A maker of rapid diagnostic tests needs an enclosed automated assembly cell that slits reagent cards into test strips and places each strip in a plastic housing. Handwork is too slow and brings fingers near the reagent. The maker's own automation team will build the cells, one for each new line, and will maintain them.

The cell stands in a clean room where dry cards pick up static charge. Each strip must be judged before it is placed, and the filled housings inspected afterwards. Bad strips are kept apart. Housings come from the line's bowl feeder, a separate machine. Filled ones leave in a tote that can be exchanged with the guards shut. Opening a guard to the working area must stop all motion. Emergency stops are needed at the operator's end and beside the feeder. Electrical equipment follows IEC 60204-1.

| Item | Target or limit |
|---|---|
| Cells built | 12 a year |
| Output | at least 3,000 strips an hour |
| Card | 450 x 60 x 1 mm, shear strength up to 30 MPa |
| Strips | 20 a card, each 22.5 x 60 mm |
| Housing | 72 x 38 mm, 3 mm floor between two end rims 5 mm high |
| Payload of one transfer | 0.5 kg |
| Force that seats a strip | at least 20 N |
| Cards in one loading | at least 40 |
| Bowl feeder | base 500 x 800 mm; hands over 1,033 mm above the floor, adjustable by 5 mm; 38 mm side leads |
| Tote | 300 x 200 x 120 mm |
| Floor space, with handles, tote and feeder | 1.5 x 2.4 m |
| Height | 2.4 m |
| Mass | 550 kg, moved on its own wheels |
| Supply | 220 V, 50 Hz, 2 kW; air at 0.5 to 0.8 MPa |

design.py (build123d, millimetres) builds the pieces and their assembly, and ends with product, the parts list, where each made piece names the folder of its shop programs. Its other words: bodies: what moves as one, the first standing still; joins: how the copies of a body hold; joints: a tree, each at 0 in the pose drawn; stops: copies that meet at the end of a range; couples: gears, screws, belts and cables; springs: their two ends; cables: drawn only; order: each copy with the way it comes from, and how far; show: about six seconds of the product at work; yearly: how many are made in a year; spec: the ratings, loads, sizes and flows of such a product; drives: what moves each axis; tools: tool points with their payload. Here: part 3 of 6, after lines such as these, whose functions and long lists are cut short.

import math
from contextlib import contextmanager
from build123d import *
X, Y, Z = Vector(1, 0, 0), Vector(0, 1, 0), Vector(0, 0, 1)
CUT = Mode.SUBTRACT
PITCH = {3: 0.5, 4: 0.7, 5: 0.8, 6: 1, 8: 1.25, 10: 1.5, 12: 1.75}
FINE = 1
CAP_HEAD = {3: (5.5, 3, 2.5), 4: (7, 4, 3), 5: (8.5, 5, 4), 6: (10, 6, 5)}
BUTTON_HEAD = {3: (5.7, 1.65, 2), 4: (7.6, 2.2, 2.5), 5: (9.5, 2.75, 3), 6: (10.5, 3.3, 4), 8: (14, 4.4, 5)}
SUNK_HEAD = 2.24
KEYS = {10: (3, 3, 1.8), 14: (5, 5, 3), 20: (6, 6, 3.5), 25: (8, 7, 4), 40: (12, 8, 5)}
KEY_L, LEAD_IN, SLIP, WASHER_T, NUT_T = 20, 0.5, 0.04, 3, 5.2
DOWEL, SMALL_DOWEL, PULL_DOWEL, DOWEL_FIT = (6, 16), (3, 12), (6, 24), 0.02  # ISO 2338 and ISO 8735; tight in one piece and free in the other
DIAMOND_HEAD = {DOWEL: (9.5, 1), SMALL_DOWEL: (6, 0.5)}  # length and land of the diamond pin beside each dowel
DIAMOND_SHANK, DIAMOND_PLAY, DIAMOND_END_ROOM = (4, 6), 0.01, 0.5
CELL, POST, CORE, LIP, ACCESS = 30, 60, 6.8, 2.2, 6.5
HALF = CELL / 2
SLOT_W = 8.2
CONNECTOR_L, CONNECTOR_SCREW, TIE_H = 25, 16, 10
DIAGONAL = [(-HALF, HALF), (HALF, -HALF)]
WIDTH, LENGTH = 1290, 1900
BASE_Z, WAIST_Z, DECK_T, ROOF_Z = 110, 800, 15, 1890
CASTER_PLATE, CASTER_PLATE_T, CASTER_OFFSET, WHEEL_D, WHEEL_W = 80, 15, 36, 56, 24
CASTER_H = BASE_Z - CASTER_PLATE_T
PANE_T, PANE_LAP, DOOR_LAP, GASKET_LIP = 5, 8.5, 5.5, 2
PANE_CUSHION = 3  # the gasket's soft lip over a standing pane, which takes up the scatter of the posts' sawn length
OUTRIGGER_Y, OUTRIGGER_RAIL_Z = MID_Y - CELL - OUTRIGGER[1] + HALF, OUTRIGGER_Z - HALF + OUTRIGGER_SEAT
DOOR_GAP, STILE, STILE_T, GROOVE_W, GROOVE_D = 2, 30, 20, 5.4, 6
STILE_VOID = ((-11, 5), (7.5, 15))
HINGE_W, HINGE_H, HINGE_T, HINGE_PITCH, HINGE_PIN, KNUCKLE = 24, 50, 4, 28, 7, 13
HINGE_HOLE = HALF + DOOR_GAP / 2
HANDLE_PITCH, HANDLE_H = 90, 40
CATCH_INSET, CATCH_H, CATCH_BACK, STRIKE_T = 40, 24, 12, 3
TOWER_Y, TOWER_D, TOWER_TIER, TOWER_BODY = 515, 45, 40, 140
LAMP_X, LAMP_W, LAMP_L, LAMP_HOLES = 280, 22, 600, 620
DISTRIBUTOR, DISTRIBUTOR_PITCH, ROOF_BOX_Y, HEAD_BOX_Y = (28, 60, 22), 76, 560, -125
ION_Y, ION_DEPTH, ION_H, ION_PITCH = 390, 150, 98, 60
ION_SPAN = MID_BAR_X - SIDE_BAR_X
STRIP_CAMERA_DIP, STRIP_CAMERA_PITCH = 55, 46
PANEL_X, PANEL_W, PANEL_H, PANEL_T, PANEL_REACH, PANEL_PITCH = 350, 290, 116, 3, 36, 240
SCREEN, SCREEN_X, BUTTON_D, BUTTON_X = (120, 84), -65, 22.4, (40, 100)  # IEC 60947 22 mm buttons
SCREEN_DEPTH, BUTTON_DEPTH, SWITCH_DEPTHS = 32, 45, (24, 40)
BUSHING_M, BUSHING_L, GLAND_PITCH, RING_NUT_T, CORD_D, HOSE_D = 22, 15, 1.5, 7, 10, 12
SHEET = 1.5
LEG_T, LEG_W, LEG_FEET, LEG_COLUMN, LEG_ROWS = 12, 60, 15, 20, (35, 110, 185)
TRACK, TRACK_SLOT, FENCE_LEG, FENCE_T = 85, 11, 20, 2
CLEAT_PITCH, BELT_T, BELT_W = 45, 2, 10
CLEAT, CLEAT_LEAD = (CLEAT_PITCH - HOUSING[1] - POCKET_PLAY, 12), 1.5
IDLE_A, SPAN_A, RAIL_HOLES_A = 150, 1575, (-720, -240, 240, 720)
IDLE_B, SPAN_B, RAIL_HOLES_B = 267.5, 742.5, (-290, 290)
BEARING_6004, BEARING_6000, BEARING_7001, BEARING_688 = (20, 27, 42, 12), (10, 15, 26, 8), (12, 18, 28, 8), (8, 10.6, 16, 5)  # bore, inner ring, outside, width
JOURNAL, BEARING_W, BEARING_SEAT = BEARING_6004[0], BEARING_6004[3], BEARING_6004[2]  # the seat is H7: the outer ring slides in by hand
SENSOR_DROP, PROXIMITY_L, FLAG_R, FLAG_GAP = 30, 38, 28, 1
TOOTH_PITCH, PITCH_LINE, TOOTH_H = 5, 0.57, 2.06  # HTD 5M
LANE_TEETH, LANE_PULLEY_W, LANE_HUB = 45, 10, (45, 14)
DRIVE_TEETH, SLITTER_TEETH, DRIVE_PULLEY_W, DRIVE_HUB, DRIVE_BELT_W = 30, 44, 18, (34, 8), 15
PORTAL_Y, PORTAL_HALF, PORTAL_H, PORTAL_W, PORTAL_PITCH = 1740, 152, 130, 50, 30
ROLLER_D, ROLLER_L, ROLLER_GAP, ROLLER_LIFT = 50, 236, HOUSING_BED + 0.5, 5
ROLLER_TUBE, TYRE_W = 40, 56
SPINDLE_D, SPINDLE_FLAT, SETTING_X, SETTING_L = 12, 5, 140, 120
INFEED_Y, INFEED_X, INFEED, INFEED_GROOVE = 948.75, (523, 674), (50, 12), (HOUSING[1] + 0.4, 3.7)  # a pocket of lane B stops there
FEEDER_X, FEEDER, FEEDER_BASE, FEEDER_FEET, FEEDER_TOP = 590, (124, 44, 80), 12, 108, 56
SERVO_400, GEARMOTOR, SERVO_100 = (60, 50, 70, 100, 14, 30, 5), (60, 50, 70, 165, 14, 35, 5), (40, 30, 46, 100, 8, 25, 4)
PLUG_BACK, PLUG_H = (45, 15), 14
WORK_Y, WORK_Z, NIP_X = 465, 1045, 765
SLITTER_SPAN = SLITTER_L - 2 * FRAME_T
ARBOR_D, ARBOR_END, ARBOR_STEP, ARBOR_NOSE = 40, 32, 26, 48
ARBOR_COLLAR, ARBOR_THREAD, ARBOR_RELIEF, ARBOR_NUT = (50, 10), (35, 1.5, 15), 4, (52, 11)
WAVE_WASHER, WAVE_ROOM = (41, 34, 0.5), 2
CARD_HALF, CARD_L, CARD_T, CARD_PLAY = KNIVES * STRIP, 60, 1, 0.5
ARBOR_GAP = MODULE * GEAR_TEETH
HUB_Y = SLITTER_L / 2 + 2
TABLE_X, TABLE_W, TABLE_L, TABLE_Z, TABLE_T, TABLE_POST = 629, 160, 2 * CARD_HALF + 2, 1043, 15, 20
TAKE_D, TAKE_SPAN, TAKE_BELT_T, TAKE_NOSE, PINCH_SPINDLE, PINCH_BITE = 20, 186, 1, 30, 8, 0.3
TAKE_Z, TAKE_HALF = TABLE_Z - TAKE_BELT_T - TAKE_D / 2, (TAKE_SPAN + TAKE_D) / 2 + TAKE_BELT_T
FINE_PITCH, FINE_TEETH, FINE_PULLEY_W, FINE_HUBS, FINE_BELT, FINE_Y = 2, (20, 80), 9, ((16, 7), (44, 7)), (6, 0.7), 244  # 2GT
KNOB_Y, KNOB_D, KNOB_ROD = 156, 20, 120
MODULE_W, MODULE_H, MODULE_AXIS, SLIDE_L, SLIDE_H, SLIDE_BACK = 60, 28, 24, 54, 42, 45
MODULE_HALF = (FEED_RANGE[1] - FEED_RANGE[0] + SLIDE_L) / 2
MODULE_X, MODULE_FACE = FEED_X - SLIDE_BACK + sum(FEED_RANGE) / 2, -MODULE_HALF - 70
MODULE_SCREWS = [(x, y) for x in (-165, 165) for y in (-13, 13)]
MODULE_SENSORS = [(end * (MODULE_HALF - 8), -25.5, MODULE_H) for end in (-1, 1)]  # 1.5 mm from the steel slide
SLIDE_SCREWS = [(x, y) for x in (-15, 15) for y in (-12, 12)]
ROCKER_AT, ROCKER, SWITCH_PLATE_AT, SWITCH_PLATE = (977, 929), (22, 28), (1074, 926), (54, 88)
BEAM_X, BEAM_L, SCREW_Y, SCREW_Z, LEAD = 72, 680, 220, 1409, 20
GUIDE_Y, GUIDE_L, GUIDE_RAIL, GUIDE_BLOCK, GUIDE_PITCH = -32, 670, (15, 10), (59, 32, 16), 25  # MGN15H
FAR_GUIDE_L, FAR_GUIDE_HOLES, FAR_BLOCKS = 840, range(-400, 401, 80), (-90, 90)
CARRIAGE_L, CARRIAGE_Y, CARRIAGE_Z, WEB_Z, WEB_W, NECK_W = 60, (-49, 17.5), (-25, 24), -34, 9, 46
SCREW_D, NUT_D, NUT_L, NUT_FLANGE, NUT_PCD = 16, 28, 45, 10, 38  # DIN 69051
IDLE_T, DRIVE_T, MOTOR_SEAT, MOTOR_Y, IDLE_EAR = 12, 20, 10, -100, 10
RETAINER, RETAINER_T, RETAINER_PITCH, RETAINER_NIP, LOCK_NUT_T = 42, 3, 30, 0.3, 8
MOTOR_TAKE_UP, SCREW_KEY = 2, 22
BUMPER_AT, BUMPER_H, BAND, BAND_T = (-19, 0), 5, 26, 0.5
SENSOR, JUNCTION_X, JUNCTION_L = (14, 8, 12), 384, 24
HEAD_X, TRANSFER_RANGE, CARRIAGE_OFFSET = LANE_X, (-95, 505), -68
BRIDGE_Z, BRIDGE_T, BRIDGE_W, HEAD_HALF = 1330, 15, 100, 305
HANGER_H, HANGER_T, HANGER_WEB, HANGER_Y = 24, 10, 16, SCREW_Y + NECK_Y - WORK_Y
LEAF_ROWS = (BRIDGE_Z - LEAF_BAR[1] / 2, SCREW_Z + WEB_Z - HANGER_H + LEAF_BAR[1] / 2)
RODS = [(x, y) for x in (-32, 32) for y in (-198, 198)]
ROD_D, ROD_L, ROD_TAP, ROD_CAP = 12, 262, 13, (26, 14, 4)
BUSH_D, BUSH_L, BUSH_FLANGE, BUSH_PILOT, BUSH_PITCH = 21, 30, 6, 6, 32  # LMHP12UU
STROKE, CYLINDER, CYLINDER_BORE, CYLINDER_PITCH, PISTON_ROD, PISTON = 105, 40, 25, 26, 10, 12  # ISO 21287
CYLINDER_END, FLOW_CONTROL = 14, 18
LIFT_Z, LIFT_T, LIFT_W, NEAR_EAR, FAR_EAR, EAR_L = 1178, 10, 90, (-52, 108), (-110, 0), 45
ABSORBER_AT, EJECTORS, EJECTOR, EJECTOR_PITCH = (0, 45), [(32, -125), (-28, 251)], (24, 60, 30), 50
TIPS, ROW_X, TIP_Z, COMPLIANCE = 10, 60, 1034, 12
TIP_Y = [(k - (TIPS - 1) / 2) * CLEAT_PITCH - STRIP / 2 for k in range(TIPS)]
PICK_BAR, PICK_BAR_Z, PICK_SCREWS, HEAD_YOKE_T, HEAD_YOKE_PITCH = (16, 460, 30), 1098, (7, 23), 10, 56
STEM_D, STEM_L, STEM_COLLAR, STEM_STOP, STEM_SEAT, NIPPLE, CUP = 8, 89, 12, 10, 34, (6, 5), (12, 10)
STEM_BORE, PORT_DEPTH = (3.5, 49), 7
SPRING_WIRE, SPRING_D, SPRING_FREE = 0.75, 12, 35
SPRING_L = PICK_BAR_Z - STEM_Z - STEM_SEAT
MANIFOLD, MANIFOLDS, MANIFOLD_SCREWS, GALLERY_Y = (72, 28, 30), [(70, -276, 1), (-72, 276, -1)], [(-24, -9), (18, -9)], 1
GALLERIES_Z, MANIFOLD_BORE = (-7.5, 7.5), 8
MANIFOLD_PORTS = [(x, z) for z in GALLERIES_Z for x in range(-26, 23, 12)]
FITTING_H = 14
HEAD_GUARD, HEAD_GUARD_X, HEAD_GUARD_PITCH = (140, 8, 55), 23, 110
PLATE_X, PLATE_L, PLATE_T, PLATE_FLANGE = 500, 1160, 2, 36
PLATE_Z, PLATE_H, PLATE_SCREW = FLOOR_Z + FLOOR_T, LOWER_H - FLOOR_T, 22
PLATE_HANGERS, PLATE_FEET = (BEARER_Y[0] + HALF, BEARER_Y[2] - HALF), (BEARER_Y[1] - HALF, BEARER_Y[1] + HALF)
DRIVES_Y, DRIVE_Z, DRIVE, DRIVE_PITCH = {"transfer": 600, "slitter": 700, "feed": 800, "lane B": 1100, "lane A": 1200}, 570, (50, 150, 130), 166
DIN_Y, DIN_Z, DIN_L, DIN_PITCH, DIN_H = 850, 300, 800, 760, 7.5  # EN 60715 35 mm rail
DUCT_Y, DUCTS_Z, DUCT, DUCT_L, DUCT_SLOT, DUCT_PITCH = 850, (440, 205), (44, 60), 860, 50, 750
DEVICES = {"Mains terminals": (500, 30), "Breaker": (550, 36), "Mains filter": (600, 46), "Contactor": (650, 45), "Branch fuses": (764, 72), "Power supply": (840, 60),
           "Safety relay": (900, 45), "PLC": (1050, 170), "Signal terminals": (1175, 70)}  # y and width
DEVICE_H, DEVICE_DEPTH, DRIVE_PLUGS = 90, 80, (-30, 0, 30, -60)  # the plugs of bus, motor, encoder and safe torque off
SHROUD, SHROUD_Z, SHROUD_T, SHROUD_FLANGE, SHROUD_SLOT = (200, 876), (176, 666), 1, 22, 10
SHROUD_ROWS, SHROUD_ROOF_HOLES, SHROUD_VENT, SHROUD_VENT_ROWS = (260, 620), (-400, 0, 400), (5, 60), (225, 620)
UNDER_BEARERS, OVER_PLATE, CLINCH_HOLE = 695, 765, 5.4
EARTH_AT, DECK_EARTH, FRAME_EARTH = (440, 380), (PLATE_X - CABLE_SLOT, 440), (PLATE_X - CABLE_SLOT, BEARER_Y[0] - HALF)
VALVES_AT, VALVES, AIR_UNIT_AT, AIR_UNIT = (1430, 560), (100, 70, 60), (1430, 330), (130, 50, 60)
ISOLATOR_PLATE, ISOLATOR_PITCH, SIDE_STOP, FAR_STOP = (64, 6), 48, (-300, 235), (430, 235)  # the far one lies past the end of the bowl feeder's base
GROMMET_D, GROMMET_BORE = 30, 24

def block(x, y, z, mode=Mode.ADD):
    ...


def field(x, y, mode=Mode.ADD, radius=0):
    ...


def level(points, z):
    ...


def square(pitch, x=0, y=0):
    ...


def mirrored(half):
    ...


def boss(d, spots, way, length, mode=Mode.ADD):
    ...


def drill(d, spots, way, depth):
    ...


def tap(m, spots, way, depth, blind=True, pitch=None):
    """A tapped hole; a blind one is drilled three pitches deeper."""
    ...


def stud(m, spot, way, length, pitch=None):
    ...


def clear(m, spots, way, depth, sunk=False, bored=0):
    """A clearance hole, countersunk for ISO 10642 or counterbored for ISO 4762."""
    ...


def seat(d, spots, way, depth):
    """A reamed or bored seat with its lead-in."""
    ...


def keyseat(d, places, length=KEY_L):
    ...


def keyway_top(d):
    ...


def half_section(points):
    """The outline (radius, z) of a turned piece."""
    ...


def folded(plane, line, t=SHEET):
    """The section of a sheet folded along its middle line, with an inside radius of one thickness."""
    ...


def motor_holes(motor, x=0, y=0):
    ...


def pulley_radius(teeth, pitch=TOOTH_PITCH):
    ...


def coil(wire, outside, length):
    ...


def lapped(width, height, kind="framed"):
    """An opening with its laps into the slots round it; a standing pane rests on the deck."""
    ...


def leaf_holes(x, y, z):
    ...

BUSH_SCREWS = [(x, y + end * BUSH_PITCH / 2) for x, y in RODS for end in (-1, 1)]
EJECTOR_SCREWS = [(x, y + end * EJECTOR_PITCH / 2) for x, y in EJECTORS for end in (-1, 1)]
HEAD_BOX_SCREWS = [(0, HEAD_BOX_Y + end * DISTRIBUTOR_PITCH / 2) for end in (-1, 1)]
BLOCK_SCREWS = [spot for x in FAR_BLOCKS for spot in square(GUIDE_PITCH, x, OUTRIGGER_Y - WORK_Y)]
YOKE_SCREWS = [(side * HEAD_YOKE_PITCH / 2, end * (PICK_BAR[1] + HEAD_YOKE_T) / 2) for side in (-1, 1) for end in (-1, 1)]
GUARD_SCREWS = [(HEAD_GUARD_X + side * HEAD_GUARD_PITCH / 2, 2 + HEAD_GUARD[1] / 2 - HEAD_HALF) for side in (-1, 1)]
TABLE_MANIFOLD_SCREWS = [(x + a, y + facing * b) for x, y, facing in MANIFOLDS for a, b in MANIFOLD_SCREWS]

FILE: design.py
def make_bridge():
    """Two blocks, wide apart on top of its far end, take the yaw of the one-sided drive."""
    near = HANGER_Y - HANGER_WEB / 2
    with BuildPart() as part:
        with BuildSketch():
            field(BRIDGE_W, (near, OUTRIGGER_Y - WORK_Y), radius=4)
            with Locations((0, OUTRIGGER_Y - WORK_Y)):
                field((FAR_BLOCKS[0] - 20, FAR_BLOCKS[1] + 20), GUIDE_BLOCK[1] + 6, radius=4)
            field((CARRIAGE_OFFSET - CARRIAGE_L / 2, 0), (near, near + 60), radius=4)
            field(64, (70, 160), CUT, 10)  # lightening window
        extrude(amount=-BRIDGE_T)
        drill(PISTON_ROD + 4, [(0, 0, 0)], -Z, BRIDGE_T)
        seat(BUSH_D, level(RODS, 0), -Z, BRIDGE_T)
        tap(4, level(BUSH_SCREWS + EJECTOR_SCREWS + HEAD_BOX_SCREWS, 0), -Z, BRIDGE_T, blind=False)
        tap(10, [(*ABSORBER_AT, 0)], -Z, BRIDGE_T, blind=False, pitch=FINE)
        clear(5, level(square(CYLINDER_PITCH), 0), -Z, BRIDGE_T)
        leaf_holes(CARRIAGE_OFFSET, near, LEAF_ROWS[0] - BRIDGE_Z)
        clear(3, level(BLOCK_SCREWS, -BRIDGE_T), Z, BRIDGE_T)
    return part.part


def make_lift_table():
    with BuildPart() as part:
        with BuildSketch():
            field(LIFT_W, 2 * HEAD_HALF, radius=3)
            field(NEAR_EAR, (-HEAD_HALF, EAR_L - HEAD_HALF), radius=3)
            field(FAR_EAR, (HEAD_HALF - EAR_L, HEAD_HALF), radius=3)
            for end in (-1, 1):
                field(50, (end * 60, end * 175), CUT, 10)  # lightening windows
        extrude(amount=-LIFT_T)
        clear(6, level([*RODS, (0, 0)], 0), -Z, LIFT_T)
        clear(5, level(YOKE_SCREWS, 0), -Z, LIFT_T, sunk=True)
        clear(4, level(GUARD_SCREWS, 0), -Z, LIFT_T, sunk=True)
        tap(4, level(TABLE_MANIFOLD_SCREWS, 0), -Z, LIFT_T, blind=False)
    return part.part


def make_guide_rod():
    with BuildPart() as part:
        boss(ROD_D, [(0, 0, 0)], Z, ROD_L)
        chamfer(part.edges().filter_by(GeomType.CIRCLE), LEAD_IN)
        tap(6, [(0, 0, 0)], Z, ROD_TAP)
        tap(6, [(0, 0, ROD_L)], -Z, ROD_TAP)
    return part.part


def make_rod_cap():
    with BuildPart() as part:
        boss(ROD_CAP[0], [(0, 0, 0)], Z, ROD_CAP[1])
        chamfer(part.edges().sort_by(Axis.Z)[-1], 2)
        clear(6, [(0, 0, ROD_CAP[1])], -Z, ROD_CAP[1], bored=ROD_CAP[2])
    return part.part


def make_head_yoke():
    out, high = ROW_X + PICK_BAR[0] / 2, LIFT_Z - LIFT_T - PICK_BAR_Z
    with BuildPart() as part:
        with BuildSketch(Plane.XZ):
            Polygon(*mirrored([(30, PICK_BAR[2]), (out - 22, 0), (out, 0), (out, PICK_BAR[2]), (LIFT_W / 2, high)]), align=None)
        extrude(amount=HEAD_YOKE_T / 2, both=True)
        clear(4, [(side * ROW_X, -HEAD_YOKE_T / 2, z) for side in (-1, 1) for z in PICK_SCREWS], Y, HEAD_YOKE_T)
        tap(5, [(side * HEAD_YOKE_PITCH / 2, 0, high) for side in (-1, 1)], -Z, 12)
    return part.part


def make_pickup_bar():
    with BuildPart() as part:
        block(*PICK_BAR[:2], (0, PICK_BAR[2]))
        seat(STEM_D, [(0, y, 0) for y in TIP_Y], Z, PICK_BAR[2])
        for end in (-1, 1):
            tap(4, [(0, end * PICK_BAR[1] / 2, z) for z in PICK_SCREWS], Y * -end, 7.5)
    return part.part


def make_pickup_stem():
    r, collar, nipple, stop = (STEM_D - 0.05) / 2, STEM_COLLAR / 2, NIPPLE[0] / 2, STEM_SEAT + SPRING_L - COMPLIANCE
    with BuildPart() as part:
        revolve(half_section([(0, 0), (nipple - LEAD_IN, 0), (nipple, LEAD_IN), (nipple, NIPPLE[1]), (r, NIPPLE[1]), (r, STEM_SEAT - 8), (collar, STEM_SEAT - 8), (collar, STEM_SEAT),
                              (STEM_STOP / 2, STEM_SEAT), (STEM_STOP / 2, stop), (r, stop), (r, STEM_L - 0.3), (r - 0.3, STEM_L), (0, STEM_L)]), Axis.Z)
        drill(STEM_BORE[0], [(0, 0, 0)], Z, STEM_L)
        drill(5 - PITCH[5], [(0, 0, STEM_L)], -Z, STEM_BORE[1])
        tap(5, [(0, 0, STEM_L)], -Z, PORT_DEPTH, blind=False)
    return part.part


def make_pickup_spring():
    return coil(SPRING_WIRE, SPRING_D, SPRING_L)


def make_head_guard():
    with BuildPart() as part:
        block(*HEAD_GUARD[:2], (-HEAD_GUARD[2], 0))
        tap(4, [(side * HEAD_GUARD_PITCH / 2, 0, 0) for side in (-1, 1)], -Z, 12)
    return part.part


# ---------------------------------------------------------------- Cabinet

def lugs(at, size):
    return [(at[0] + side * (size[0] / 2 + 8), at[1]) for side in (-1, 1)]


DRIVE_SCREWS = [(y, DRIVE_Z + up * DRIVE_PITCH / 2) for y in DRIVES_Y.values() for up in (-1, 1)]
DUCT_SCREWS = [(DUCT_Y + side * DUCT_PITCH / 2, z) for z in DUCTS_Z for side in (-1, 1)]
DIN_SCREWS = [(DIN_Y + side * DIN_PITCH / 2, DIN_Z) for side in (-1, 1)]
AIR_SCREWS = lugs(VALVES_AT, VALVES) + lugs(AIR_UNIT_AT, AIR_UNIT)
SHROUD_SCREWS = [(DUCT_Y + side * (SHROUD[1] + SHROUD_FLANGE + 2) / 2, z) for side in (-1, 1) for z in SHROUD_ROWS]
SHROUD_ROOF_SCREWS = [(DUCT_Y + y, SHROUD_Z[1] + SHROUD_FLANGE / 2) for y in SHROUD_ROOF_HOLES]
CLINCH_NUTS = [*DRIVE_SCREWS, *DUCT_SCREWS, *DIN_SCREWS, *AIR_SCREWS, *SHROUD_SCREWS, *SHROUD_ROOF_SCREWS, EARTH_AT]


def make_backplate():
    face, low, high = PLATE_T / 2, PLATE_T / 2, PLATE_H - PLATE_T / 2
    with BuildPart() as part:
        extrude(folded(Plane.XZ, [(PLATE_FLANGE, low), (face, low), (face, high), (PLATE_FLANGE, high)], PLATE_T), PLATE_L / 2, both=True)
        clear(6, [(PLATE_SCREW, y - LENGTH / 2, 0) for y in PLATE_FEET], Z, PLATE_T)
        clear(6, [(PLATE_SCREW, y - LENGTH / 2, PLATE_H) for y in PLATE_HANGERS], -Z, PLATE_T)
        drill(CLINCH_HOLE, [(0, y - LENGTH / 2, z - PLATE_Z) for y, z in CLINCH_NUTS], X, PLATE_T)
    return part.part


def make_mains_cover():
    """It shuts in all that is live, and comes off only with a tool (IEC 60204-1 6.2.2); the air unit and the valves stay outside."""
    half, face, back = SHROUD[1] / 2, -SHROUD[0] - SHROUD_T / 2, -SHROUD_T / 2
    line = [(back, -half - SHROUD_FLANGE), (back, -half), (face, -half), (face, half), (back, half), (back, half + SHROUD_FLANGE)]
    with BuildPart() as part:
        extrude(folded(Plane.XY.offset(SHROUD_Z[0]), line, SHROUD_T), SHROUD_Z[1] - SHROUD_Z[0], dir=Z)
        for low, z in zip((DUCTS_Z[0] - DUCT[0] / 2, SHROUD_Z[0]), DUCTS_Z):
            block((-DUCT[1], 0), PLATE_L, (low, z + DUCT[0] / 2), CUT)
        with BuildSketch(Plane.YZ.offset(-SHROUD[0])):
            with Locations(*[(0, z) for z in SHROUD_VENT_ROWS]):
                with GridLocations(4 * SHROUD_VENT[0], 0, 38, 1):
                    Rectangle(*SHROUD_VENT)
        extrude(amount=-SHROUD_T, mode=CUT)
        clear(4, [(0, y - DUCT_Y, z) for y, z in SHROUD_SCREWS], -X, SHROUD_T)
    return part.part


def make_mains_roof():
    """The leads from the deck come down between its turned edge and the cover."""
    top, back, edge = SHROUD_Z[1] - SHROUD_T / 2, -SHROUD_T / 2, SHROUD_SLOT - SHROUD[0] + SHROUD_T / 2
    with BuildPart() as part:
        extrude(folded(Plane.XZ, [(back, SHROUD_Z[1] + SHROUD_FLANGE), (back, top), (edge, top), (edge, top - 12)], SHROUD_T), SHROUD[1] / 2 - 2, both=True)
        clear(4, [(0, y - DUCT_Y, z) for y, z in SHROUD_ROOF_SCREWS], -X, SHROUD_T)
    return part.part


# ---------------------------------------------------------------- Bought parts

ORIGIN = [(0, 0, 0)]


def hexagon(flats, z, height, mode=Mode.ADD):
    with BuildSketch(Plane.XY.offset(z)) as outline:
        RegularPolygon(flats / 2, 6, major_radius=False)
    extrude(outline.sketch, height, mode=mode)


def make_screw(kind, m, length):
    r = m / 2
    if kind == "Cap":
        across, top, socket = CAP_HEAD[m]
        head = [(r, 0), (across / 2, 0), (across / 2, top)]
    elif kind == "Button":
        across, top, socket = BUTTON_HEAD[m]
        head = [(r, 0), (across / 2, 0), (0.45 * across, 0.4 * top), (0.22 * across, top)]
    elif kind == "Countersunk":
        top, socket = 0, BUTTON_HEAD[m][2]
        head = [(r, r - SUNK_HEAD * r), (SUNK_HEAD * r, 0)]
    else:
        top, socket, head = 0, r, [(r, 0)]
    with BuildPart() as part:
        revolve(half_section([(0, -length), (r, -length), *head, (0, top)]), Axis.Z)
        hexagon(socket, top, -0.35 * m, CUT)
    return part.part


def make_washer():
    with BuildPart() as part:
        boss(17, ORIGIN, Z, WASHER_T)
        drill(6.4, ORIGIN, Z, WASHER_T)
    return part.part


def make_nut():
    with BuildPart() as part:
        hexagon(10, 0, NUT_T)
        drill(6, ORIGIN, Z, NUT_T)
    return part.part


def make_dowel(dowel):
    with BuildPart() as part:
        boss(dowel[0], ORIGIN, Z, dowel[1])
        chamfer(part.edges().filter_by(GeomType.CIRCLE), dowel[0] / 10)
        if dowel == PULL_DOWEL:
            tap(4, [(0, 0, dowel[1])], -Z, 6)
    return part.part


def make_diamond_pin(dowel):
    """About its shoulder. The head is relieved to two lands, and takes up 0.07 mm either way in the distance from its dowel."""
    (across, deep), (high, land), d = DIAMOND_SHANK, DIAMOND_HEAD[dowel], dowel[0]
    shank, head, lead = across / 2, (d - DIAMOND_PLAY) / 2, d / 10
    corner = math.sqrt(head ** 2 - (land / 2) ** 2)
    with BuildPart() as part:
        revolve(half_section([(0, -deep), (shank - lead, -deep), (shank, lead - deep), (shank, 0), (head, 0), (head, high - lead), (head - lead, high), (0, high)]), Axis.Z)
        with BuildSketch():
            Rectangle(2 * d, 2 * d)
            Polygon(*mirrored([(land / 2, -d), (land / 2, -corner), (0.375 * d, 0), (land / 2, corner), (land / 2, d)]), align=None, mode=CUT)
        extrude(amount=high, mode=CUT)
    return part.part


def make_knob_rod():
    with BuildPart() as part:
        boss(6, ORIGIN, -Z, KNOB_ROD)
    return part.part


def make_ball_knob():
    flat = 2 - KNOB_D / 2
    with BuildPart() as part:
        Sphere(KNOB_D / 2)
        block(KNOB_D, KNOB_D, (-KNOB_D, flat), CUT)
        tap(6, [(0, 0, flat)], Z, -flat, blind=False)
    return part.part


NUT_SECTION = [(3.9, -0.4), (3.9, -LIP), (7.8, -LIP), (7.8, -4.4), (4.6, -7.6)]


def make_hammer_nut(m):
    """Its origin lies on the profile's face, with x along the slot."""
    with BuildPart() as part:
        revolve(half_section([(0, -0.4), *NUT_SECTION, (0, -7.6)]), Axis.Z)
        block(7.6, CELL, CELL, Mode.INTERSECT)
        tap(m, [(0, 0, -0.4)], -Z, 7.2, blind=False)
    return part.part


def make_double_slot_nut():
    with BuildPart() as part:
        with BuildSketch(Plane.YZ):
            Polygon(*mirrored(NUT_SECTION), align=None)
        extrude(amount=HINGE_PITCH / 2 + 8, both=True)
        tap(5, [(end * HINGE_PITCH / 2, 0, -0.4) for end in (-1, 1)], -Z, 7.2, blind=False)
    return part.part

def make_inner_connector():
    """Its origin lies in the corner under the rail, which runs along x."""
    with BuildPart() as part:
        with BuildSketch(Plane.YZ):
            Polygon(*mirrored(NUT_SECTION), align=None, rotation=180)
        extrude(amount=CONNECTOR_L, dir=X)
        with BuildSketch(Plane.XY.offset(-CONNECTOR_L)):
            Polygon(*mirrored(NUT_SECTION), align=None, rotation=-90)
        extrude(amount=CONNECTOR_L + 7.6, dir=Z)
        block(2, 7.8, (0.4, 7.6))
        tap(6, [(CONNECTOR_SCREW, 0, 0.4)], Z, 7.2, blind=False)
        tap(6, [(-0.4, 0, -CONNECTOR_SCREW)], -X, 7.2, blind=False)
    return part.part


def make_clinch_nut():
    with BuildPart() as part:
        boss(7.9, ORIGIN, Z, 2)
        boss(CLINCH_HOLE, ORIGIN, -Z, 0.9)
        drill(4, [(0, 0, 2)], -Z, 2.9)
    return part.part


def make_flange_nut():
    with BuildPart() as part:
        boss(11.8, ORIGIN, Z, 1)
        hexagon(8, 1, 4)
        tap(5, ORIGIN, Z, 5, blind=False)
    return part.part


def make_sensor_nut():
    with BuildPart() as part:
        hexagon(13, 0, 4)
        drill(8, ORIGIN, Z, 4)
    return part.part


def make_ring_nut(pitch):
    with BuildPart() as part:
        hexagon(27, 0, RING_NUT_T)
        tap(BUSHING_M, ORIGIN, Z, RING_NUT_T, blind=False, pitch=pitch)
    return part.part


def make_cable_tie(sleeve):
    """Its barbed foot catches behind a slot's lips; the sleeve runs along x."""
    r, loop = SLOT_W / 2, [(-2.5, 0, TIE_H)]
    with BuildPart() as part:
        revolve(half_section([(0, -6), (r - 1, -6), (r + 0.5, -LIP), (r - 0.2, -LIP), (r - 0.2, 0), (7, 0), (7, TIE_H - sleeve / 2 - 0.2), (0, TIE_H - sleeve / 2 - 0.2)]), Axis.Z)
        boss(sleeve + 3, loop, X, 5)
        drill(sleeve + 0.2, loop, X, 5)
    return part.part


def make_gasket(width, height, kind):
    with BuildPart() as part:
        with BuildSketch():
            add(lapped(width, height, kind))
            Rectangle(width - 2 * GASKET_LIP, height - 2 * GASKET_LIP, mode=CUT)
        extrude(amount=SLOT_W - PANE_T)
        if kind == "standing":
            top = height / 2 + PANE_LAP
            block(width - 1, (top - PANE_CUSHION, top), (0, SLOT_W - PANE_T / 2))
    return part.part


def make_caster_body():
    with BuildPart() as part:
        revolve(half_section([(0, 20), (31, 20), (35, 26), (35, CASTER_H - 8), (31, CASTER_H - 6), (31, CASTER_H), (0, CASTER_H)]), Axis.Z)
        with BuildSketch(Plane.XZ) as fork:
            Polygon((10, 18), (CASTER_OFFSET + 14, 18), (CASTER_OFFSET + 18, 50), (30, CASTER_H - 10), (10, CASTER_H - 10), align=None)
            fillet(fork.vertices(), 6)
        extrude(amount=WHEEL_W / 2 + 7, both=True)
        drill(WHEEL_D + 4, [(CASTER_OFFSET, -WHEEL_W / 2 - 0.5, WHEEL_D / 2)], Y, WHEEL_W + 1)
        boss(8, [(CASTER_OFFSET, -WHEEL_W / 2 - 9, WHEEL_D / 2)], Y, WHEEL_W + 18)
        block((-40, 4), 40, (42, 62), CUT)
        block((-20, 4), CASTER_PLATE, (42, 62), CUT)
        drill(12, [(-14, 0, 0)], Z, 42)
        stud(12, (0, 0, CASTER_H), Z, CASTER_PLATE_T - 1)
    return part.part


def make_caster_wheel():
    with BuildPart() as part:
        boss(WHEEL_D, [(CASTER_OFFSET, -WHEEL_W / 2, WHEEL_D / 2)], Y, WHEEL_W)
        fillet(part.edges().filter_by(GeomType.CIRCLE), 3)
        drill(8.1, [(CASTER_OFFSET, -WHEEL_W / 2, WHEEL_D / 2)], Y, WHEEL_W)
    return part.part


def make_caster_foot():
    """The rubber pad, its spindle and its thumbwheel."""
    with BuildPart() as part:
        boss(42, [(-14, 0, 0)], Z, 12)
        boss(12, [(-14, 0, 0)], Z, 62)
        boss(34, [(-14, 0, 46)], Z, 12)
    return part.part


def hinge_leaf(side):
    with BuildSketch() as leaf:
        field((-side * 4, side * HINGE_W), HINGE_H, radius=3)
        field((-side * 4, side * 0.5), HINGE_H, CUT)
    extrude(leaf.sketch, HINGE_T)
    clear(5, [(side * HINGE_HOLE, end * HINGE_PITCH / 2, HINGE_T) for end in (-1, 1)], -Z, HINGE_T, sunk=True)


def make_hinge_frame_leaf():
    with BuildPart() as part:
        hinge_leaf(-1)
        boss(KNUCKLE, [(0, -HINGE_H / 2, HINGE_PIN)], Y, HINGE_H)
        drill(KNUCKLE + 1.4, [(0, -10.1, HINGE_PIN)], Y, 20.2)
        boss(5, [(0, -HINGE_H / 2, HINGE_PIN)], Y, HINGE_H)
    return part.part


def make_hinge_door_leaf():
    with BuildPart() as part:
        hinge_leaf(1)
        for end in (-1, 1):
            drill(KNUCKLE + 1.4, [(0, end * 10, HINGE_PIN)], Y * end, HINGE_H)
        boss(KNUCKLE, [(0, -10, HINGE_PIN)], Y, 20)
        drill(5.1, [(0, -10, HINGE_PIN)], Y, 20)
    return part.part


def make_door_corner():
    """The barbed ribs of its two spigots are left out."""
    across, deep = STILE_VOID[0], (-STILE_VOID[1][1], -STILE_VOID[1][0])
    with BuildPart() as part:
        block(STILE, STILE, (-STILE_T, 0))
        block((0, 45), across, deep)
        block(across, (0, 45), deep)
    return part.part


def make_handle():
    with BuildPart() as part:
        with BuildSketch(Plane.XZ):
            RectangleRounded(HANDLE_PITCH + 16, 2 * HANDLE_H, 20)
            RectangleRounded(HANDLE_PITCH - 14, 2 * HANDLE_H - 22, 10, mode=CUT)
            field(2 * HANDLE_PITCH, (-HANDLE_H, 0), CUT)
        extrude(amount=9, both=True)
        fillet([e for e in part.edges() if abs(e.center().Y) > 8 and e.center().Z > 1], 3)
        tap(6, [(end * HANDLE_PITCH / 2, 0, 0) for end in (-1, 1)], Z, 13)
    return part.part


def make_catch():
    """It hangs under the rail's inner slot and reaches out, along x, to the strike."""
    with BuildPart() as part:
        block((-CATCH_BACK, CELL + HALF - STILE_T - STRIKE_T), 44, (-CATCH_H, 0))
        clear(6, [(0, 0, -CATCH_H)], Z, CATCH_H, bored=CATCH_H - 12.5)
    return part.part


def make_strike():
    with BuildPart() as part:
        block(40, 16, (0, STRIKE_T))
        clear(3, [(0, 0, STRIKE_T)], -Z, STRIKE_T, sunk=True)
    return part.part


def make_tower_base():
    r = TOWER_D / 2
    with BuildPart() as part:
        revolve(half_section([(0, 0), (29, 0), (29, 4), (13, 4), (12, 18), (9, 18), (9, 84), (r, 88), (r, TOWER_BODY), (0, TOWER_BODY)]), Axis.Z)
        with Locations((0, 0, TOWER_BODY - 14)):
            with PolarLocations(r, 12):
                Box(3, 2, 20, mode=CUT)
        clear(6, level(DIAGONAL, 0), Z, 4)
    return part.part


def make_tower_tier():
    with BuildPart() as part:
        boss(TOWER_D, ORIGIN, Z, TOWER_TIER)
        chamfer(part.edges().filter_by(GeomType.CIRCLE), 1)
    return part.part


def make_lamp():
    with BuildPart() as part:
        block(LAMP_W, LAMP_HOLES + 20, (-14, 0))
        boss(LAMP_W, [(0, -LAMP_L / 2, -LAMP_W)], Y, LAMP_L)
        tap(5, [(0, end * LAMP_HOLES / 2, 0) for end in (-1, 1)], -Z, 9)
    return part.part


def make_ionizer():
    """It hangs by two lugs from z = 0, with its controls toward -y."""
    half, front = ION_SPAN / 2 - 9, -ION_DEPTH / 2
    with BuildPart() as part:
        with BuildSketch(Plane.YZ) as section:
            Polygon(*mirrored([(-front, -ION_H), (-front, -40), (-front - 16, 0)]), align=None)
            fillet(section.vertices(), 5)
        extrude(amount=half, both=True)
        block(ION_SPAN + 20, ION_PITCH + 24, (-4, 0))
        clear(6, [(side * ION_SPAN / 2, end * ION_PITCH / 2, 0) for side in (-1, 1) for end in (-1, 1)], -Z, 4)
        block((-60, 182), (front, front + 1), (-92, -46), CUT)
        boss(28, [(62, front + 1, -66)], -Y, 14)
        block((-22, -4), (front - 3, front + 1), (-70, -52))
        boss(8, [(x, front + 1, -72) for x in (-46, 110, 150)], -Y, 3)
        for x in (-150, 150):
            drill(116, [(x, 0, -ION_H)], Z, 6)  # fan outlets
            with Locations(*[(x, y, 1 - ION_H) for y in range(-48, 49, 12)]):
                Box(120, 3, 2)
    return part.part


def make_camera():
    with BuildPart() as part:
        with BuildSketch(Plane.XY.offset(-78)):
            RectangleRounded(120, 60, 8)
        extrude(amount=-52)
        boss(14, [(side * CELL, 0, 0) for side in (-1, 1)], -Z, 78)
        boss(36, [(0, 0, -130)], -Z, 14)
        tap(5, [(side * CELL, 0, 0) for side in (-1, 1)], -Z, 13)
    return part.part


def panel_unit(size, wall, depth, rim, proud):
    """A unit that snaps into a cut-out: its bezel stands on z = 0, its barbs catch behind the wall."""
    block(size[0] + 2 * rim, size[1] + 2 * rim, (0, proud))
    block(size[0] - 0.4, size[1] - 0.4, (-depth, 0))
    with BuildSketch(Plane.XZ) as barbs:
        Polygon(*mirrored([(size[0] / 2 - 0.2, -wall - 5), (size[0] / 2 + 0.5, -wall)]), align=None)
    extrude(barbs.sketch, 5, both=True)


def make_touch_screen():
    with BuildPart() as part:
        panel_unit(SCREEN, PANEL_T, SCREEN_DEPTH, 5, 5)
        block(SCREEN[0] - 24, SCREEN[1] - 28, (4, 5), CUT)
    return part.part


def make_rocker_switch():
    with BuildPart() as part:
        panel_unit(ROCKER, SHEET, SWITCH_DEPTHS[0], 2, 2)
        with BuildSketch(Plane.YZ):
            Polygon((-11, 2), (11, 2), (11, 7), align=None)
        extrude(amount=8, both=True)
    return part.part


def make_switch_plate():
    with BuildPart() as part:
        panel_unit(SWITCH_PLATE, SHEET, SWITCH_DEPTHS[1], 4, 2)
        boss(12, [(12, 14, 2), (-12, 14, 2)], Z, 5)
        block(30, (-30, -12), (2, 4))
    return part.part


def bushing(depth, head, pitch=FINE):
    """A threaded unit for a 22 mm hole, with the outline of its head."""
    r = BUSHING_M / 2 - 1
    revolve(half_section([(0, -depth), (r, -depth), (r, 0), *head, (0, head[-1][1])]), Axis.Z)
    stud(BUSHING_M, (0, 0, 0), -Z, BUSHING_L, pitch)


def make_stop_button():
    with BuildPart() as part:
        bushing(BUTTON_DEPTH, [(15, 0), (15, 10), (10, 10), (10, 18), (20, 18), (20, 25), (12, 30)])
    return part.part


def make_reset_button():
    with BuildPart() as part:
        bushing(BUTTON_DEPTH, [(14.5, 0), (14.5, 9), (11, 9), (11, 11)])
    return part.part


def make_isolator():
    with BuildPart() as part:
        bushing(BUTTON_DEPTH, [(24, 0), (24, 16)])  # its clip-on contact block is drawn round
        block(ISOLATOR_PLATE[0], ISOLATOR_PLATE[0], (0, ISOLATOR_PLATE[1]))
        clear(5, level(square(ISOLATOR_PITCH), 0), Z, ISOLATOR_PLATE[1])
        block(10, 46, (16, 32))
    return part.part


def make_lead_through(bore, pitch):
    with BuildPart() as part:
        bushing(BUSHING_L, [(14, 0), (14, 6), (11, 6), (11, 20), (8, 24)], pitch)
        drill(bore, [(0, 0, 24)], -Z, BUSHING_L + 24)
    return part.part


def make_grommet():
    r, bore = GROMMET_D / 2, GROMMET_BORE / 2
    with BuildPart() as part:
        revolve(half_section([(bore, 2), (r + 2, 2), (r + 2, 0), (r, 0), (r, -DECK_T), (r + 0.6, -DECK_T), (r - 1, -DECK_T - 3), (bore, -DECK_T - 3)]), Axis.Z)
    return part.part


def make_bin(size, wall):
    with BuildPart() as part:
        with BuildSketch():
            RectangleRounded(*size[:2], 6)
        extrude(amount=size[2])
        offset(amount=-wall, openings=part.faces().sort_by(Axis.Z)[-1])
    return part.part


def make_linear_feeder():
    long, wide, high = FEEDER
    with BuildPart() as part:
        block(long, wide, (0, FEEDER_BASE))
        block(FEEDER_TOP + 30, wide, (high - FEEDER_BASE, high))
        block(40, wide - 8, (0, high - 30))
        with BuildSketch(Plane.XZ):
            with Locations(*[(side * (FEEDER_TOP + 12) / 2, high / 2) for side in (-1, 1)]):
                Rectangle(3, high - FEEDER_BASE, rotation=-12)
        extrude(amount=wide / 2 - 4, both=True)
        clear(6, [(side * FEEDER_FEET / 2, 0, 0) for side in (-1, 1)], Z, FEEDER_BASE)
        tap(5, [(side * FEEDER_TOP / 2, 0, high) for side in (-1, 1)], -Z, FEEDER_BASE - 2, blind=False)
    return part.part


def make_strip_camera():
    """On its swivel foot, it looks down along the row of strips at the end stop."""
    sight, middle = -Y.rotate(Axis.X, STRIP_CAMERA_DIP), Vector(0, -8, 38)
    with BuildPart() as part:
        block(STRIP_CAMERA_PITCH + 12, 20, (0, 3))
        block(20, 12, (0, middle.Z))
        with Locations(Plane(middle, X, sight)):
            Box(32, 32, 44)
        boss(20, [middle], sight, 34)
        clear(4, [(side * STRIP_CAMERA_PITCH / 2, 0, 0) for side in (-1, 1)], Z, 3)
    return part.part


def make_ring(bearing, outer):
    bore, inner, outside, width = bearing
    with BuildPart() as part:
        boss(outside if outer else inner, ORIGIN, Z, width)
        drill(inner + 0.1 if outer else bore, ORIGIN, Z, width)
    return part.part


def make_key(d, length):
    with BuildPart() as part:
        with BuildSketch(Plane.YZ.offset(d / 2 - KEYS[d][2])):
            SlotOverall(length, KEYS[d][0], rotation=90)
        extrude(amount=KEYS[d][1])
        chamfer(part.faces().sort_by(Axis.X)[-1].edges(), 0.25)
    return part.part


def make_pulley(teeth, width, hub, bore, flanged, pitch=TOOTH_PITCH):
    """Its teeth are centred on z = 0 and its hub points to +z."""
    r, size = pulley_radius(teeth, pitch), pitch / TOOTH_PITCH
    with BuildPart() as part:
        with BuildSketch():
            Circle(r)
            with PolarLocations(r, teeth):
                Polygon(*[(size * x, size * y) for x, y in ((0.5, -1.7), (0.5, 1.7), (-2, 0.9), (-2, -0.9))], align=None, mode=CUT)
        extrude(amount=width / 2, both=True)
        if flanged:
            boss(2 * r + 5, [(0, 0, -width / 2), (0, 0, width / 2 - 1)], Z, 1)
        else:
            tap(4, [(-FLAG_R, 0, width / 2)], -Z, width, blind=False)  # for the home sensor's flag
        boss(hub[0], [(0, 0, width / 2)], Z, hub[1])
        drill(bore, [(0, 0, -width / 2)], Z, width + hub[1])
        if bore in KEYS:
            block((0, keyway_top(bore)), KEYS[bore][0], (-width / 2, width / 2 + hub[1]), CUT)
        tap(4, [(0, hub[0] / 2, (width + hub[1]) / 2)], -Y, (hub[0] - bore) / 2 + 1, blind=False)
    return part.part


def make_belt(centres, radii, wide, thick):
    """Round a wheel at the origin and one along x; a timing belt's teeth are left out."""
    lean = math.asin((radii[0] - radii[1]) / centres)
    with BuildPart() as part:
        with BuildSketch():
            for back, mode in ((thick, Mode.ADD), (0, CUT)):
                wheels = [(x, r + back) for x, r in zip((0, centres), radii)]
                upper = [(x + r * math.sin(lean), r * math.cos(lean)) for x, r in wheels]
                Polygon(*[(x, -y) for x, y in upper], *reversed(upper), align=None, mode=mode)
                for x, r in wheels:
                    with Locations((x, 0)):
                        Circle(r, mode=mode)
        extrude(amount=wide / 2, both=True)
    return part.part


def make_drive_belt(centres, teeth):
    return make_belt(centres, [pulley_radius(teeth)] * 2, DRIVE_BELT_W, BELT_T)


def make_roller_belt():
    centres = math.hypot(NIP_X - TABLE_X - TAKE_SPAN / 2, WORK_Z - ARBOR_GAP / 2 - TAKE_Z)
    return make_belt(centres, [pulley_radius(teeth, FINE_PITCH) for teeth in FINE_TEETH], *FINE_BELT)


FIRST_CLEAT = (WORK_Y + TIP_Y[0] + CLEAT_PITCH / 2 - IDLE_A) % CLEAT_PITCH  # a pocket stops under each pickup
FIRST_CLEAT_B = (INFEED_Y + CLEAT_PITCH / 2 - IDLE_B) % CLEAT_PITCH


def make_lane_belt(centres, first):
    """Its teeth are drawn as a band of their height along both straight runs."""
    r, wrap = pulley_radius(LANE_TEETH), LANE_TEETH * TOOTH_PITCH / 2
    cleats, half, tip = [], CLEAT[0] / 2, r + BELT_T + CLEAT[1]
    for s in range(0, round(2 * (centres + wrap)), CLEAT_PITCH):
        run, along = divmod(first + s, centres + wrap)
        cleats.append(Rot(0, 0, 180 * run) * Pos(min(along, centres) - centres / 2, 0) * Rot(0, 0, -180 * max(along - centres, 0) / wrap))
    with BuildPart() as part:
        with BuildSketch():
            SlotCenterToCenter(centres, 2 * (r + BELT_T))
            with Locations(*cleats):
                Polygon(*mirrored([(half, r), (half, tip - CLEAT_LEAD), (half - CLEAT_LEAD, tip)]), align=None)
            SlotCenterToCenter(centres, 2 * r, mode=CUT)
            for up in (-1, 1):
                field(centres - 6 * TOOTH_PITCH, (up * (r - TOOTH_H), up * (r + 1)))
        extrude(amount=BELT_W / 2, both=True)
    return part.part


def make_motor_case(motor, tapped=False):
    """The flange's face is z = 0 and the shaft points to +z; the two sockets stand on +y."""
    flange, pilot, _, length, d, _, m = motor
    with BuildPart() as part:
        with BuildSketch():
            RectangleRounded(flange, flange, 3)
        extrude(amount=-length)
        with Locations(*level(square(flange), -length)):
            Box(0.4 * flange, 0.4 * flange, 2 * (length - (14 if tapped else 7)), mode=CUT)
        if tapped:
            block(flange, flange, (-75, -55))
        boss(pilot - SLIP, ORIGIN, Z, 3)
        boss(14, [(0, flange / 2 - 1, back - length) for back in PLUG_BACK], Y, PLUG_H + 1)
        drill(d + 0.1, [(0, 0, 3)], -Z, length - 20)
        drill(flange / 2 + 1, [(0, 0, -20)], -Z, length - 55)
        if tapped:
            tap(m, level(motor_holes(motor), 0), -Z, 10)
        else:
            clear(m, level(motor_holes(motor), 0), -Z, 7)
    return part.part


def make_motor_shaft(motor):
    flange, _, _, length, d, out, _ = motor
    with BuildPart() as part:
        boss(d, [(0, 0, out)], -Z, out + length - 25)
        boss(flange / 2, [(0, 0, -20.05)], -Z, length - 55.1)
        if d in KEYS:
            block((0, keyway_top(d) - 0.3), KEYS[d][0], (out - KEY_L - 2, out - 2))
    return part.part


ANGLE_SOCKETS = [Vector(GEARMOTOR[0] / 2 + SERVO_400[3] - back, GEARMOTOR[0] / 2 + PLUG_H, -GEARMOTOR[0] / 2) for back in PLUG_BACK]


def make_angle_gearmotor_case():
    """Its motor lies along +x, square to the output."""
    flange, pilot, _, _, d, _, m = GEARMOTOR
    end = flange / 2 + SERVO_400[3]
    with BuildPart() as part:
        block((-flange / 2, end), flange, (-flange, 0))
        with Locations(*[(end, y, z) for y, z in square(flange, 0, -flange / 2)]):
            Box(2 * (SERVO_400[3] - 7), 0.4 * flange, 0.4 * flange, mode=CUT)
        boss(pilot - SLIP, ORIGIN, Z, 3)
        boss(14, ANGLE_SOCKETS, -Y, PLUG_H + 1)
        drill(d + 0.1, [(0, 0, 3)], -Z, 55)
        drill(flange / 2 + 1, [(0, 0, -20)], -Z, 20)
        tap(m, level(motor_holes(GEARMOTOR), 0), -Z, 10)
    return part.part


def make_angle_gearmotor_shaft():
    return make_motor_shaft((*GEARMOTOR[:3], 75, *GEARMOTOR[4:]))


def clamp_screws(coupling):
    _, length, m, off = coupling
    return [Vector(-off, m, share * length) for share in (0.15, 0.85)]


def make_coupling(coupling, bores):
    d, length, m, _ = coupling
    with BuildPart() as part:
        boss(d, ORIGIN, Z, length)
        drill(CAP_HEAD[m][0] + 0.3, clamp_screws(coupling), Y, d)
        clear(m, clamp_screws(coupling), -Y, m)
        tap(m, [spot - Y * (m + 0.5) for spot in clamp_screws(coupling)], -Y, 0.4 * d, blind=False)
        for bore, z, way in zip(bores, (0, length), (1, -1)):
            drill(bore, [(0, 0, z)], Z * way, 0.44 * length)
            block((-d, 0), 1, (z, z + way * 0.44 * length), CUT)
        if bores[1] in KEYS:
            block((0, keyway_top(bores[1])), KEYS[bores[1]][0], (0.56 * length, length), CUT)
    return part.part


def make_arbor_nut():
    (m, pitch, _), (across, high) = ARBOR_THREAD, ARBOR_NUT
    with BuildPart() as part:
        with BuildSketch():
            Circle(across / 2)
            with PolarLocations(across / 2, 4):
                Rectangle(5, 5, mode=CUT)
        extrude(amount=high)
        tap(m, ORIGIN, Z, high, blind=False, pitch=pitch)
    return part.part


def make_wave_washer():
    """Its crests are drawn 0.2 into the bearing that they press on."""
    outside, inside, t = WAVE_WASHER
    low, high, crest = t / 2, WAVE_ROOM + 0.2 - t / 2, inside / 2
    wave = [(-outside, low), (-crest, low), (-crest / 2 - 2, high), (-crest / 2 + 2, high), (crest / 2 - 2, low), (crest / 2 + 2, low), (crest, high), (outside, high)]
    with BuildPart() as part:
        extrude(folded(Plane.XZ, wave, t), outside, both=True)
        boss(outside, ORIGIN, Z, 2 * WAVE_ROOM, Mode.INTERSECT)
        drill(inside, ORIGIN, Z, 2 * WAVE_ROOM)
    return part.part


def make_bearing_spacer():
    long = HUB_Y - SLITTER_SPAN / 2 - BEARING_W
    with BuildPart() as part:
        boss(ARBOR_STEP, ORIGIN, Z, long)
        drill(JOURNAL + 0.1, ORIGIN, Z, long)
    return part.part


def make_proximity_switch():
    with BuildPart() as part:
        stud(8, (0, 0, 0), Z, PROXIMITY_L, FINE)
    return part.part


def make_roller_spindle():
    """Its flats face +y."""
    half = PORTAL_HALF + LEG_T
    with BuildPart() as part:
        boss(SPINDLE_D, [(0, 0, -half)], Z, 2 * half)
        for end in (-1, 1):
            boss(SPINDLE_D + 4, [(0, 0, end * (ROLLER_L / 2 + 0.1))], Z * end, 3)
            block(SPINDLE_D, (SPINDLE_FLAT, SPINDLE_D), (end * (SETTING_X - 8), end * (SETTING_X + 8)), CUT)
            tap(6, [(0, SPINDLE_FLAT, end * SETTING_X)], -Y, SPINDLE_FLAT + SPINDLE_D / 2, blind=False)
    return part.part


def make_pinch_spindle():
    with BuildPart() as part:
        boss(PINCH_SPINDLE, [(0, 0, -TABLE_L / 2)], Z, TABLE_L)
        for end in (-1, 1):
            boss(PINCH_SPINDLE + 4, [(0, 0, end * TABLE_L / 2)], Z * -end, TABLE_L / 2 - CARD_HALF - 0.1)
            tap(4, [(0, 0, end * TABLE_L / 2)], Z * -end, 9)
    return part.part


def make_roller_shell(d, length, spindle):
    with BuildPart() as part:
        Cylinder(d / 2, length)
        Cylinder(spindle / 2 + 0.05, length, mode=CUT)
    return part.part


def make_closing_roller_shell():
    """Its tyres are narrower than a strip is long, and dip between the housings' rims."""
    with BuildPart() as part:
        with Locations((0, 0, -TRACK), (0, 0, TRACK)):
            Cylinder(ROLLER_D / 2, TYRE_W)
        Cylinder(ROLLER_TUBE / 2, ROLLER_L)
        Cylinder(SPINDLE_D / 2 + 0.05, ROLLER_L, mode=CUT)
    return part.part


def make_thumb_screw():
    with BuildPart() as part:
        revolve(half_section([(0, 0), (5, 0), (5, 10), (9, 10), (9, 15), (0, 15)]), Axis.Z)
        stud(5, (0, 0, 0), -Z, 16)
    return part.part


def make_feed_module_rail():
    with BuildPart() as part:
        block(2 * MODULE_HALF, MODULE_W, (0, MODULE_H))
        block(2 * MODULE_HALF, 40.1, (11, MODULE_H), CUT)
        block((MODULE_HALF, MODULE_HALF + 12), MODULE_W, (0, SLIDE_H - 4))
        block((MODULE_FACE, -MODULE_HALF), MODULE_W, (0, 2 * MODULE_AXIS))
        block((MODULE_FACE + 12, -MODULE_HALF - 22), 28, (10, 2 * MODULE_AXIS), CUT)
        for side in (-1, 1):
            drill(5.1, [(-MODULE_HALF, side * 20, 20)], X, 2 * MODULE_HALF)
        drill(SERVO_100[1], [(MODULE_FACE, 0, MODULE_AXIS)], X, 12)
        drill(8.1, [(MODULE_FACE, 0, MODULE_AXIS)], X, MODULE_HALF - MODULE_FACE + 10)
        tap(4, [(MODULE_FACE, y, z) for y, z in motor_holes(SERVO_100, 0, MODULE_AXIS)], X, 10, blind=False)
        clear(5, level(MODULE_SCREWS, 11), -Z, 11, bored=5.5)
        tap(3, MODULE_SENSORS, -Z, 6)
    return part.part


def make_feed_module_screw():
    with BuildPart() as part:
        boss(12, [(0.05 - MODULE_HALF, 0, MODULE_AXIS)], X, 2 * MODULE_HALF - 0.1)
        boss(8, [(MODULE_FACE + 31, 0, MODULE_AXIS)], X, MODULE_HALF - MODULE_FACE - 23)
    return part.part


def make_feed_module_slide():
    with BuildPart() as part:
        block(SLIDE_L, 40, (12, SLIDE_H))
        boss(5, [(-SLIDE_L / 2, side * 20, 20) for side in (-1, 1)], X, SLIDE_L)
        drill(12.1, [(-SLIDE_L / 2, 0, MODULE_AXIS)], X, SLIDE_L)
        tap(5, level(SLIDE_SCREWS, SLIDE_H), -Z, 8)
    return part.part


def make_guide_rail(length, holes):
    """It hangs from z = 0."""
    wide, high = GUIDE_RAIL
    with BuildPart() as part:
        block(length, wide, (-high, 0))
        for side in (-1, 1):
            block(length, (side * (wide / 2 - 1.2), side * wide), (-8.2, -5.8), CUT)
        clear(3, [(x, 0, -high) for x in holes], Z, high, bored=4.5)
    return part.part


def make_guide_block():
    long, wide, high = GUIDE_BLOCK
    with BuildPart() as part:
        block(long, wide, (-high, -4))
        block(long, GUIDE_RAIL[0] + 0.1, (-GUIDE_RAIL[1] - 0.05, 0), CUT)
        for side in (-1, 1):
            block(long, (side * (GUIDE_RAIL[0] / 2 - 1.1), side * wide / 2), (-8.15, -5.85))
        tap(3, level(square(GUIDE_PITCH), -high), Z, 4)
    return part.part


SCREW_THREAD = BEAM_L + DRIVE_T
BEARING_FACE = SCREW_THREAD + RETAINER_NIP


def make_ball_screw():
    """From the idle end plate's face; its ball track is left out."""
    shoulder = BEARING_FACE - 2 * BEARING_7001[3]
    with BuildPart() as part:
        boss(BEARING_6000[0] + 0.01, ORIGIN, -Z, BEARING_6000[3] + 1)  # k6
        boss(BEARING_6000[1] - 1, ORIGIN, -Z, 1)
        boss(BEARING_6000[0], ORIGIN, Z, SCREW_THREAD + 35)
        boss(SCREW_D, ORIGIN, Z, shoulder)
        boss(BEARING_7001[0], [(0, 0, shoulder)], Z, SCREW_THREAD - shoulder - 2)
        stud(12, (0, 0, SCREW_THREAD - 2), Z, LOCK_NUT_T + 3, FINE)
        keyseat(BEARING_6000[0], [SCREW_THREAD + SCREW_KEY])
    return part.part


def make_ball_nut():
    with BuildPart() as part:
        boss(48, ORIGIN, Z, NUT_FLANGE)
        block(40, 48, (0, NUT_FLANGE), Mode.INTERSECT)
        boss(NUT_D - SLIP, ORIGIN, -Z, NUT_L)
        drill(SCREW_D + 0.1, [(0, 0, -NUT_L)], Z, NUT_L + NUT_FLANGE)
        clear(5, [(0, up * NUT_PCD / 2, 0) for up in (-1, 1)], Z, NUT_FLANGE)
    return part.part


def make_lock_nut():
    with BuildPart() as part:
        boss(17, ORIGIN, Z, 1)
        hexagon(17, 1, LOCK_NUT_T - 1)
        tap(12, ORIGIN, Z, LOCK_NUT_T, blind=False, pitch=FINE)
    return part.part


def make_bumper():
    with BuildPart() as part:
        boss(10, ORIGIN, Z, BUMPER_H)
        stud(4, (0, 0, 0), -Z, 4.5)
    return part.part


def make_limit_sensor(length=SENSOR[0]):
    with BuildPart() as part:
        block(length, SENSOR[1], (-SENSOR[2], 0))
        clear(3, ORIGIN, -Z, SENSOR[2])
    return part.part


def make_ball_bushing():
    with BuildPart() as part:
        boss(42, ORIGIN, Z, BUSH_FLANGE)
        block(27, 42, (0, BUSH_FLANGE), Mode.INTERSECT)
        boss(BUSH_D - 0.01, [(0, 0, -BUSH_PILOT)], Z, BUSH_L)
        drill(ROD_D + SLIP, [(0, 0, -BUSH_PILOT)], Z, BUSH_L)
        clear(4, [(0, end * BUSH_PITCH / 2, 0) for end in (-1, 1)], Z, BUSH_FLANGE)
    return part.part


CYLINDER_L = STROKE + PISTON + 2 * CYLINDER_END
CYLINDER_PORTS = (CYLINDER_END + 2, CYLINDER_L - CYLINDER_END - 2)


def make_cylinder_barrel():
    """With its two flow controls on +x and its two reed switches on -x."""
    with BuildPart() as part:
        with BuildSketch():
            RectangleRounded(CYLINDER, CYLINDER, 4)
        extrude(amount=CYLINDER_L)
        boss(12, [(CYLINDER / 2, 0, z) for z in CYLINDER_PORTS], X, FLOW_CONTROL)
        for z in CYLINDER_PORTS:
            block((-CYLINDER / 2 - 4, 0), 6, (z - 10, z + 10))
        drill(CYLINDER_BORE, [(0, 0, CYLINDER_END)], Z, STROKE + PISTON)
        drill(PISTON_ROD + 0.1, ORIGIN, Z, CYLINDER_END)
        tap(5, level(square(CYLINDER_PITCH), 0), Z, 12)
    return part.part


def make_cylinder_piston():
    with BuildPart() as part:
        boss(CYLINDER_BORE - 0.1, [(0, 0, CYLINDER_END)], Z, PISTON)
        boss(PISTON_ROD, [(0, 0, CYLINDER_END)], -Z, CYLINDER_END + BRIDGE_Z - LIFT_Z)
        tap(6, [(0, 0, LIFT_Z - BRIDGE_Z)], Z, 13)
    return part.part


def make_shock_absorber():
    """Drawn pressed in."""
    with BuildPart() as part:
        boss(8, ORIGIN, Z, 8)
        stud(10, (0, 0, 8), Z, 58, FINE)
        hexagon(13, BRIDGE_Z - LIFT_Z - STROKE, 4)
    return part.part


def make_fitting(m, tube):
    with BuildPart() as part:
        hexagon(tube + 6, 0, 5)
        boss(tube + 5, ORIGIN, Z, FITTING_H)
        stud(m, (0, 0, 0), -Z, m)
        drill(tube - 1.5, [(0, 0, -m)], Z, FITTING_H)
        drill(tube + 0.1, [(0, 0, FITTING_H)], -Z, 10)
    return part.part


def make_suction_cup():
    lip, high, nipple = CUP[0] / 2, CUP[1], NIPPLE[0] / 2 - 0.2  # it is stretched over the stem
    with BuildPart() as part:
        revolve(half_section([(lip - 0.8, 0), (lip, 0), (4, 3.5), (4.5, 5), (4.5, high), (nipple, high), (nipple, high - NIPPLE[1]), (1.5, high - NIPPLE[1]), (1.5, 3)]), Axis.Z)
    return part.part


EJECTOR_PORTS = [(EJECTOR[0] / 2, y, EJECTOR[2] / 2) for y in (-8, 8)]


def make_ejector():
    with BuildPart() as part:
        block(*EJECTOR[:2], (0, EJECTOR[2]))
        boss(11, EJECTOR_PORTS, X, 10)
        boss(11, [(0, 0, EJECTOR[2])], Z, 8)
        clear(4, [(0, end * EJECTOR_PITCH / 2, 0) for end in (-1, 1)], Z, EJECTOR[2])
    return part.part


def make_cup_valve_bank():
    """Two rows of five valves, each row with its vacuum inlet; a valve that is off vents its cup."""
    long, deep, high = MANIFOLD
    with BuildPart() as part:
        Box(*MANIFOLD)
        tap(8, [(long / 2, GALLERY_Y, z) for z in GALLERIES_Z], -X, 9, blind=False)
        tap(5, [(x, deep / 2, z) for x, z in MANIFOLD_PORTS], -Y, PORT_DEPTH, blind=False)
        for up in (-1, 1):
            clear(4, level(MANIFOLD_SCREWS, up * high / 2), Z * -up, high, bored=MANIFOLD_BORE)
    return part.part


def make_distributor():
    with BuildPart() as part:
        with BuildSketch():
            RectangleRounded(*DISTRIBUTOR[:2], 2)
        extrude(amount=DISTRIBUTOR[2])
        block(16, DISTRIBUTOR_PITCH + 12, (0, 3))
        clear(4, [(0, end * DISTRIBUTOR_PITCH / 2, 0) for end in (-1, 1)], Z, 3)
    return part.part


def make_servo_drive():
    with BuildPart() as part:
        block(*DRIVE[:2], (0, DRIVE[2]))
        block(DRIVE[0], DRIVE_PITCH + 14, (0, 2))
        with Locations(*[(DRIVE[0] / 2, 0, z) for z in range(15, 80, 12)]):
            Box(16, DRIVE[1], 6, mode=CUT)
        with Locations(*[(0, y, DRIVE[2]) for y in DRIVE_PLUGS]):
            Box(16, 22, 20)
        clear(4, [(0, up * DRIVE_PITCH / 2, 0) for up in (-1, 1)], Z, 2)
    return part.part


def make_din_rail():
    with BuildPart() as part:
        with BuildSketch(Plane.YZ):
            Polygon(*mirrored([(13.5, 0), (13.5, DIN_H - 1), (17.5, DIN_H - 1), (17.5, DIN_H), (12.5, DIN_H), (12.5, 1)]), align=None)
        extrude(amount=DIN_L / 2, both=True)
        clear(4, [(side * DIN_PITCH / 2, 0, 0) for side in (-1, 1)], Z, 1)
    return part.part


def make_din_device(name):
    """A housing with terminal shoulders, whose two clips catch behind the rail's flanges."""
    with BuildPart() as part:
        with BuildSketch(Plane.YZ):
            Polygon(*mirrored([(17.6, DIN_H), (17.6, DIN_H - 1), (16.9, DIN_H - 1), (18, 3), (DEVICE_H / 2, 3), (DEVICE_H / 2, 55), (24, 55), (24, DEVICE_DEPTH)]), align=None)
        extrude(amount=DEVICES[name][1] / 2, both=True)
    return part.part


def make_duct():
    with BuildPart() as part:
        block(DUCT_L, DUCT[0], (0, DUCT[1]))
        block(DUCT_L, DUCT[0] - 4, (2, DUCT[1]), CUT)
        with Locations(*[(x, 0, DUCT[1]) for x in range(-400, 401, DUCT_SLOT)]):
            Box(34, DUCT[0], 2 * DUCT[1] - 16, mode=CUT)
        clear(4, [(side * DUCT_PITCH / 2, 0, 0) for side in (-1, 1)], Z, 2)
    return part.part


def foot_plate(size):
    block(size[0] + 32, 24, (0, 2))
    clear(4, level(lugs((0, 0), size), 0), Z, 2)
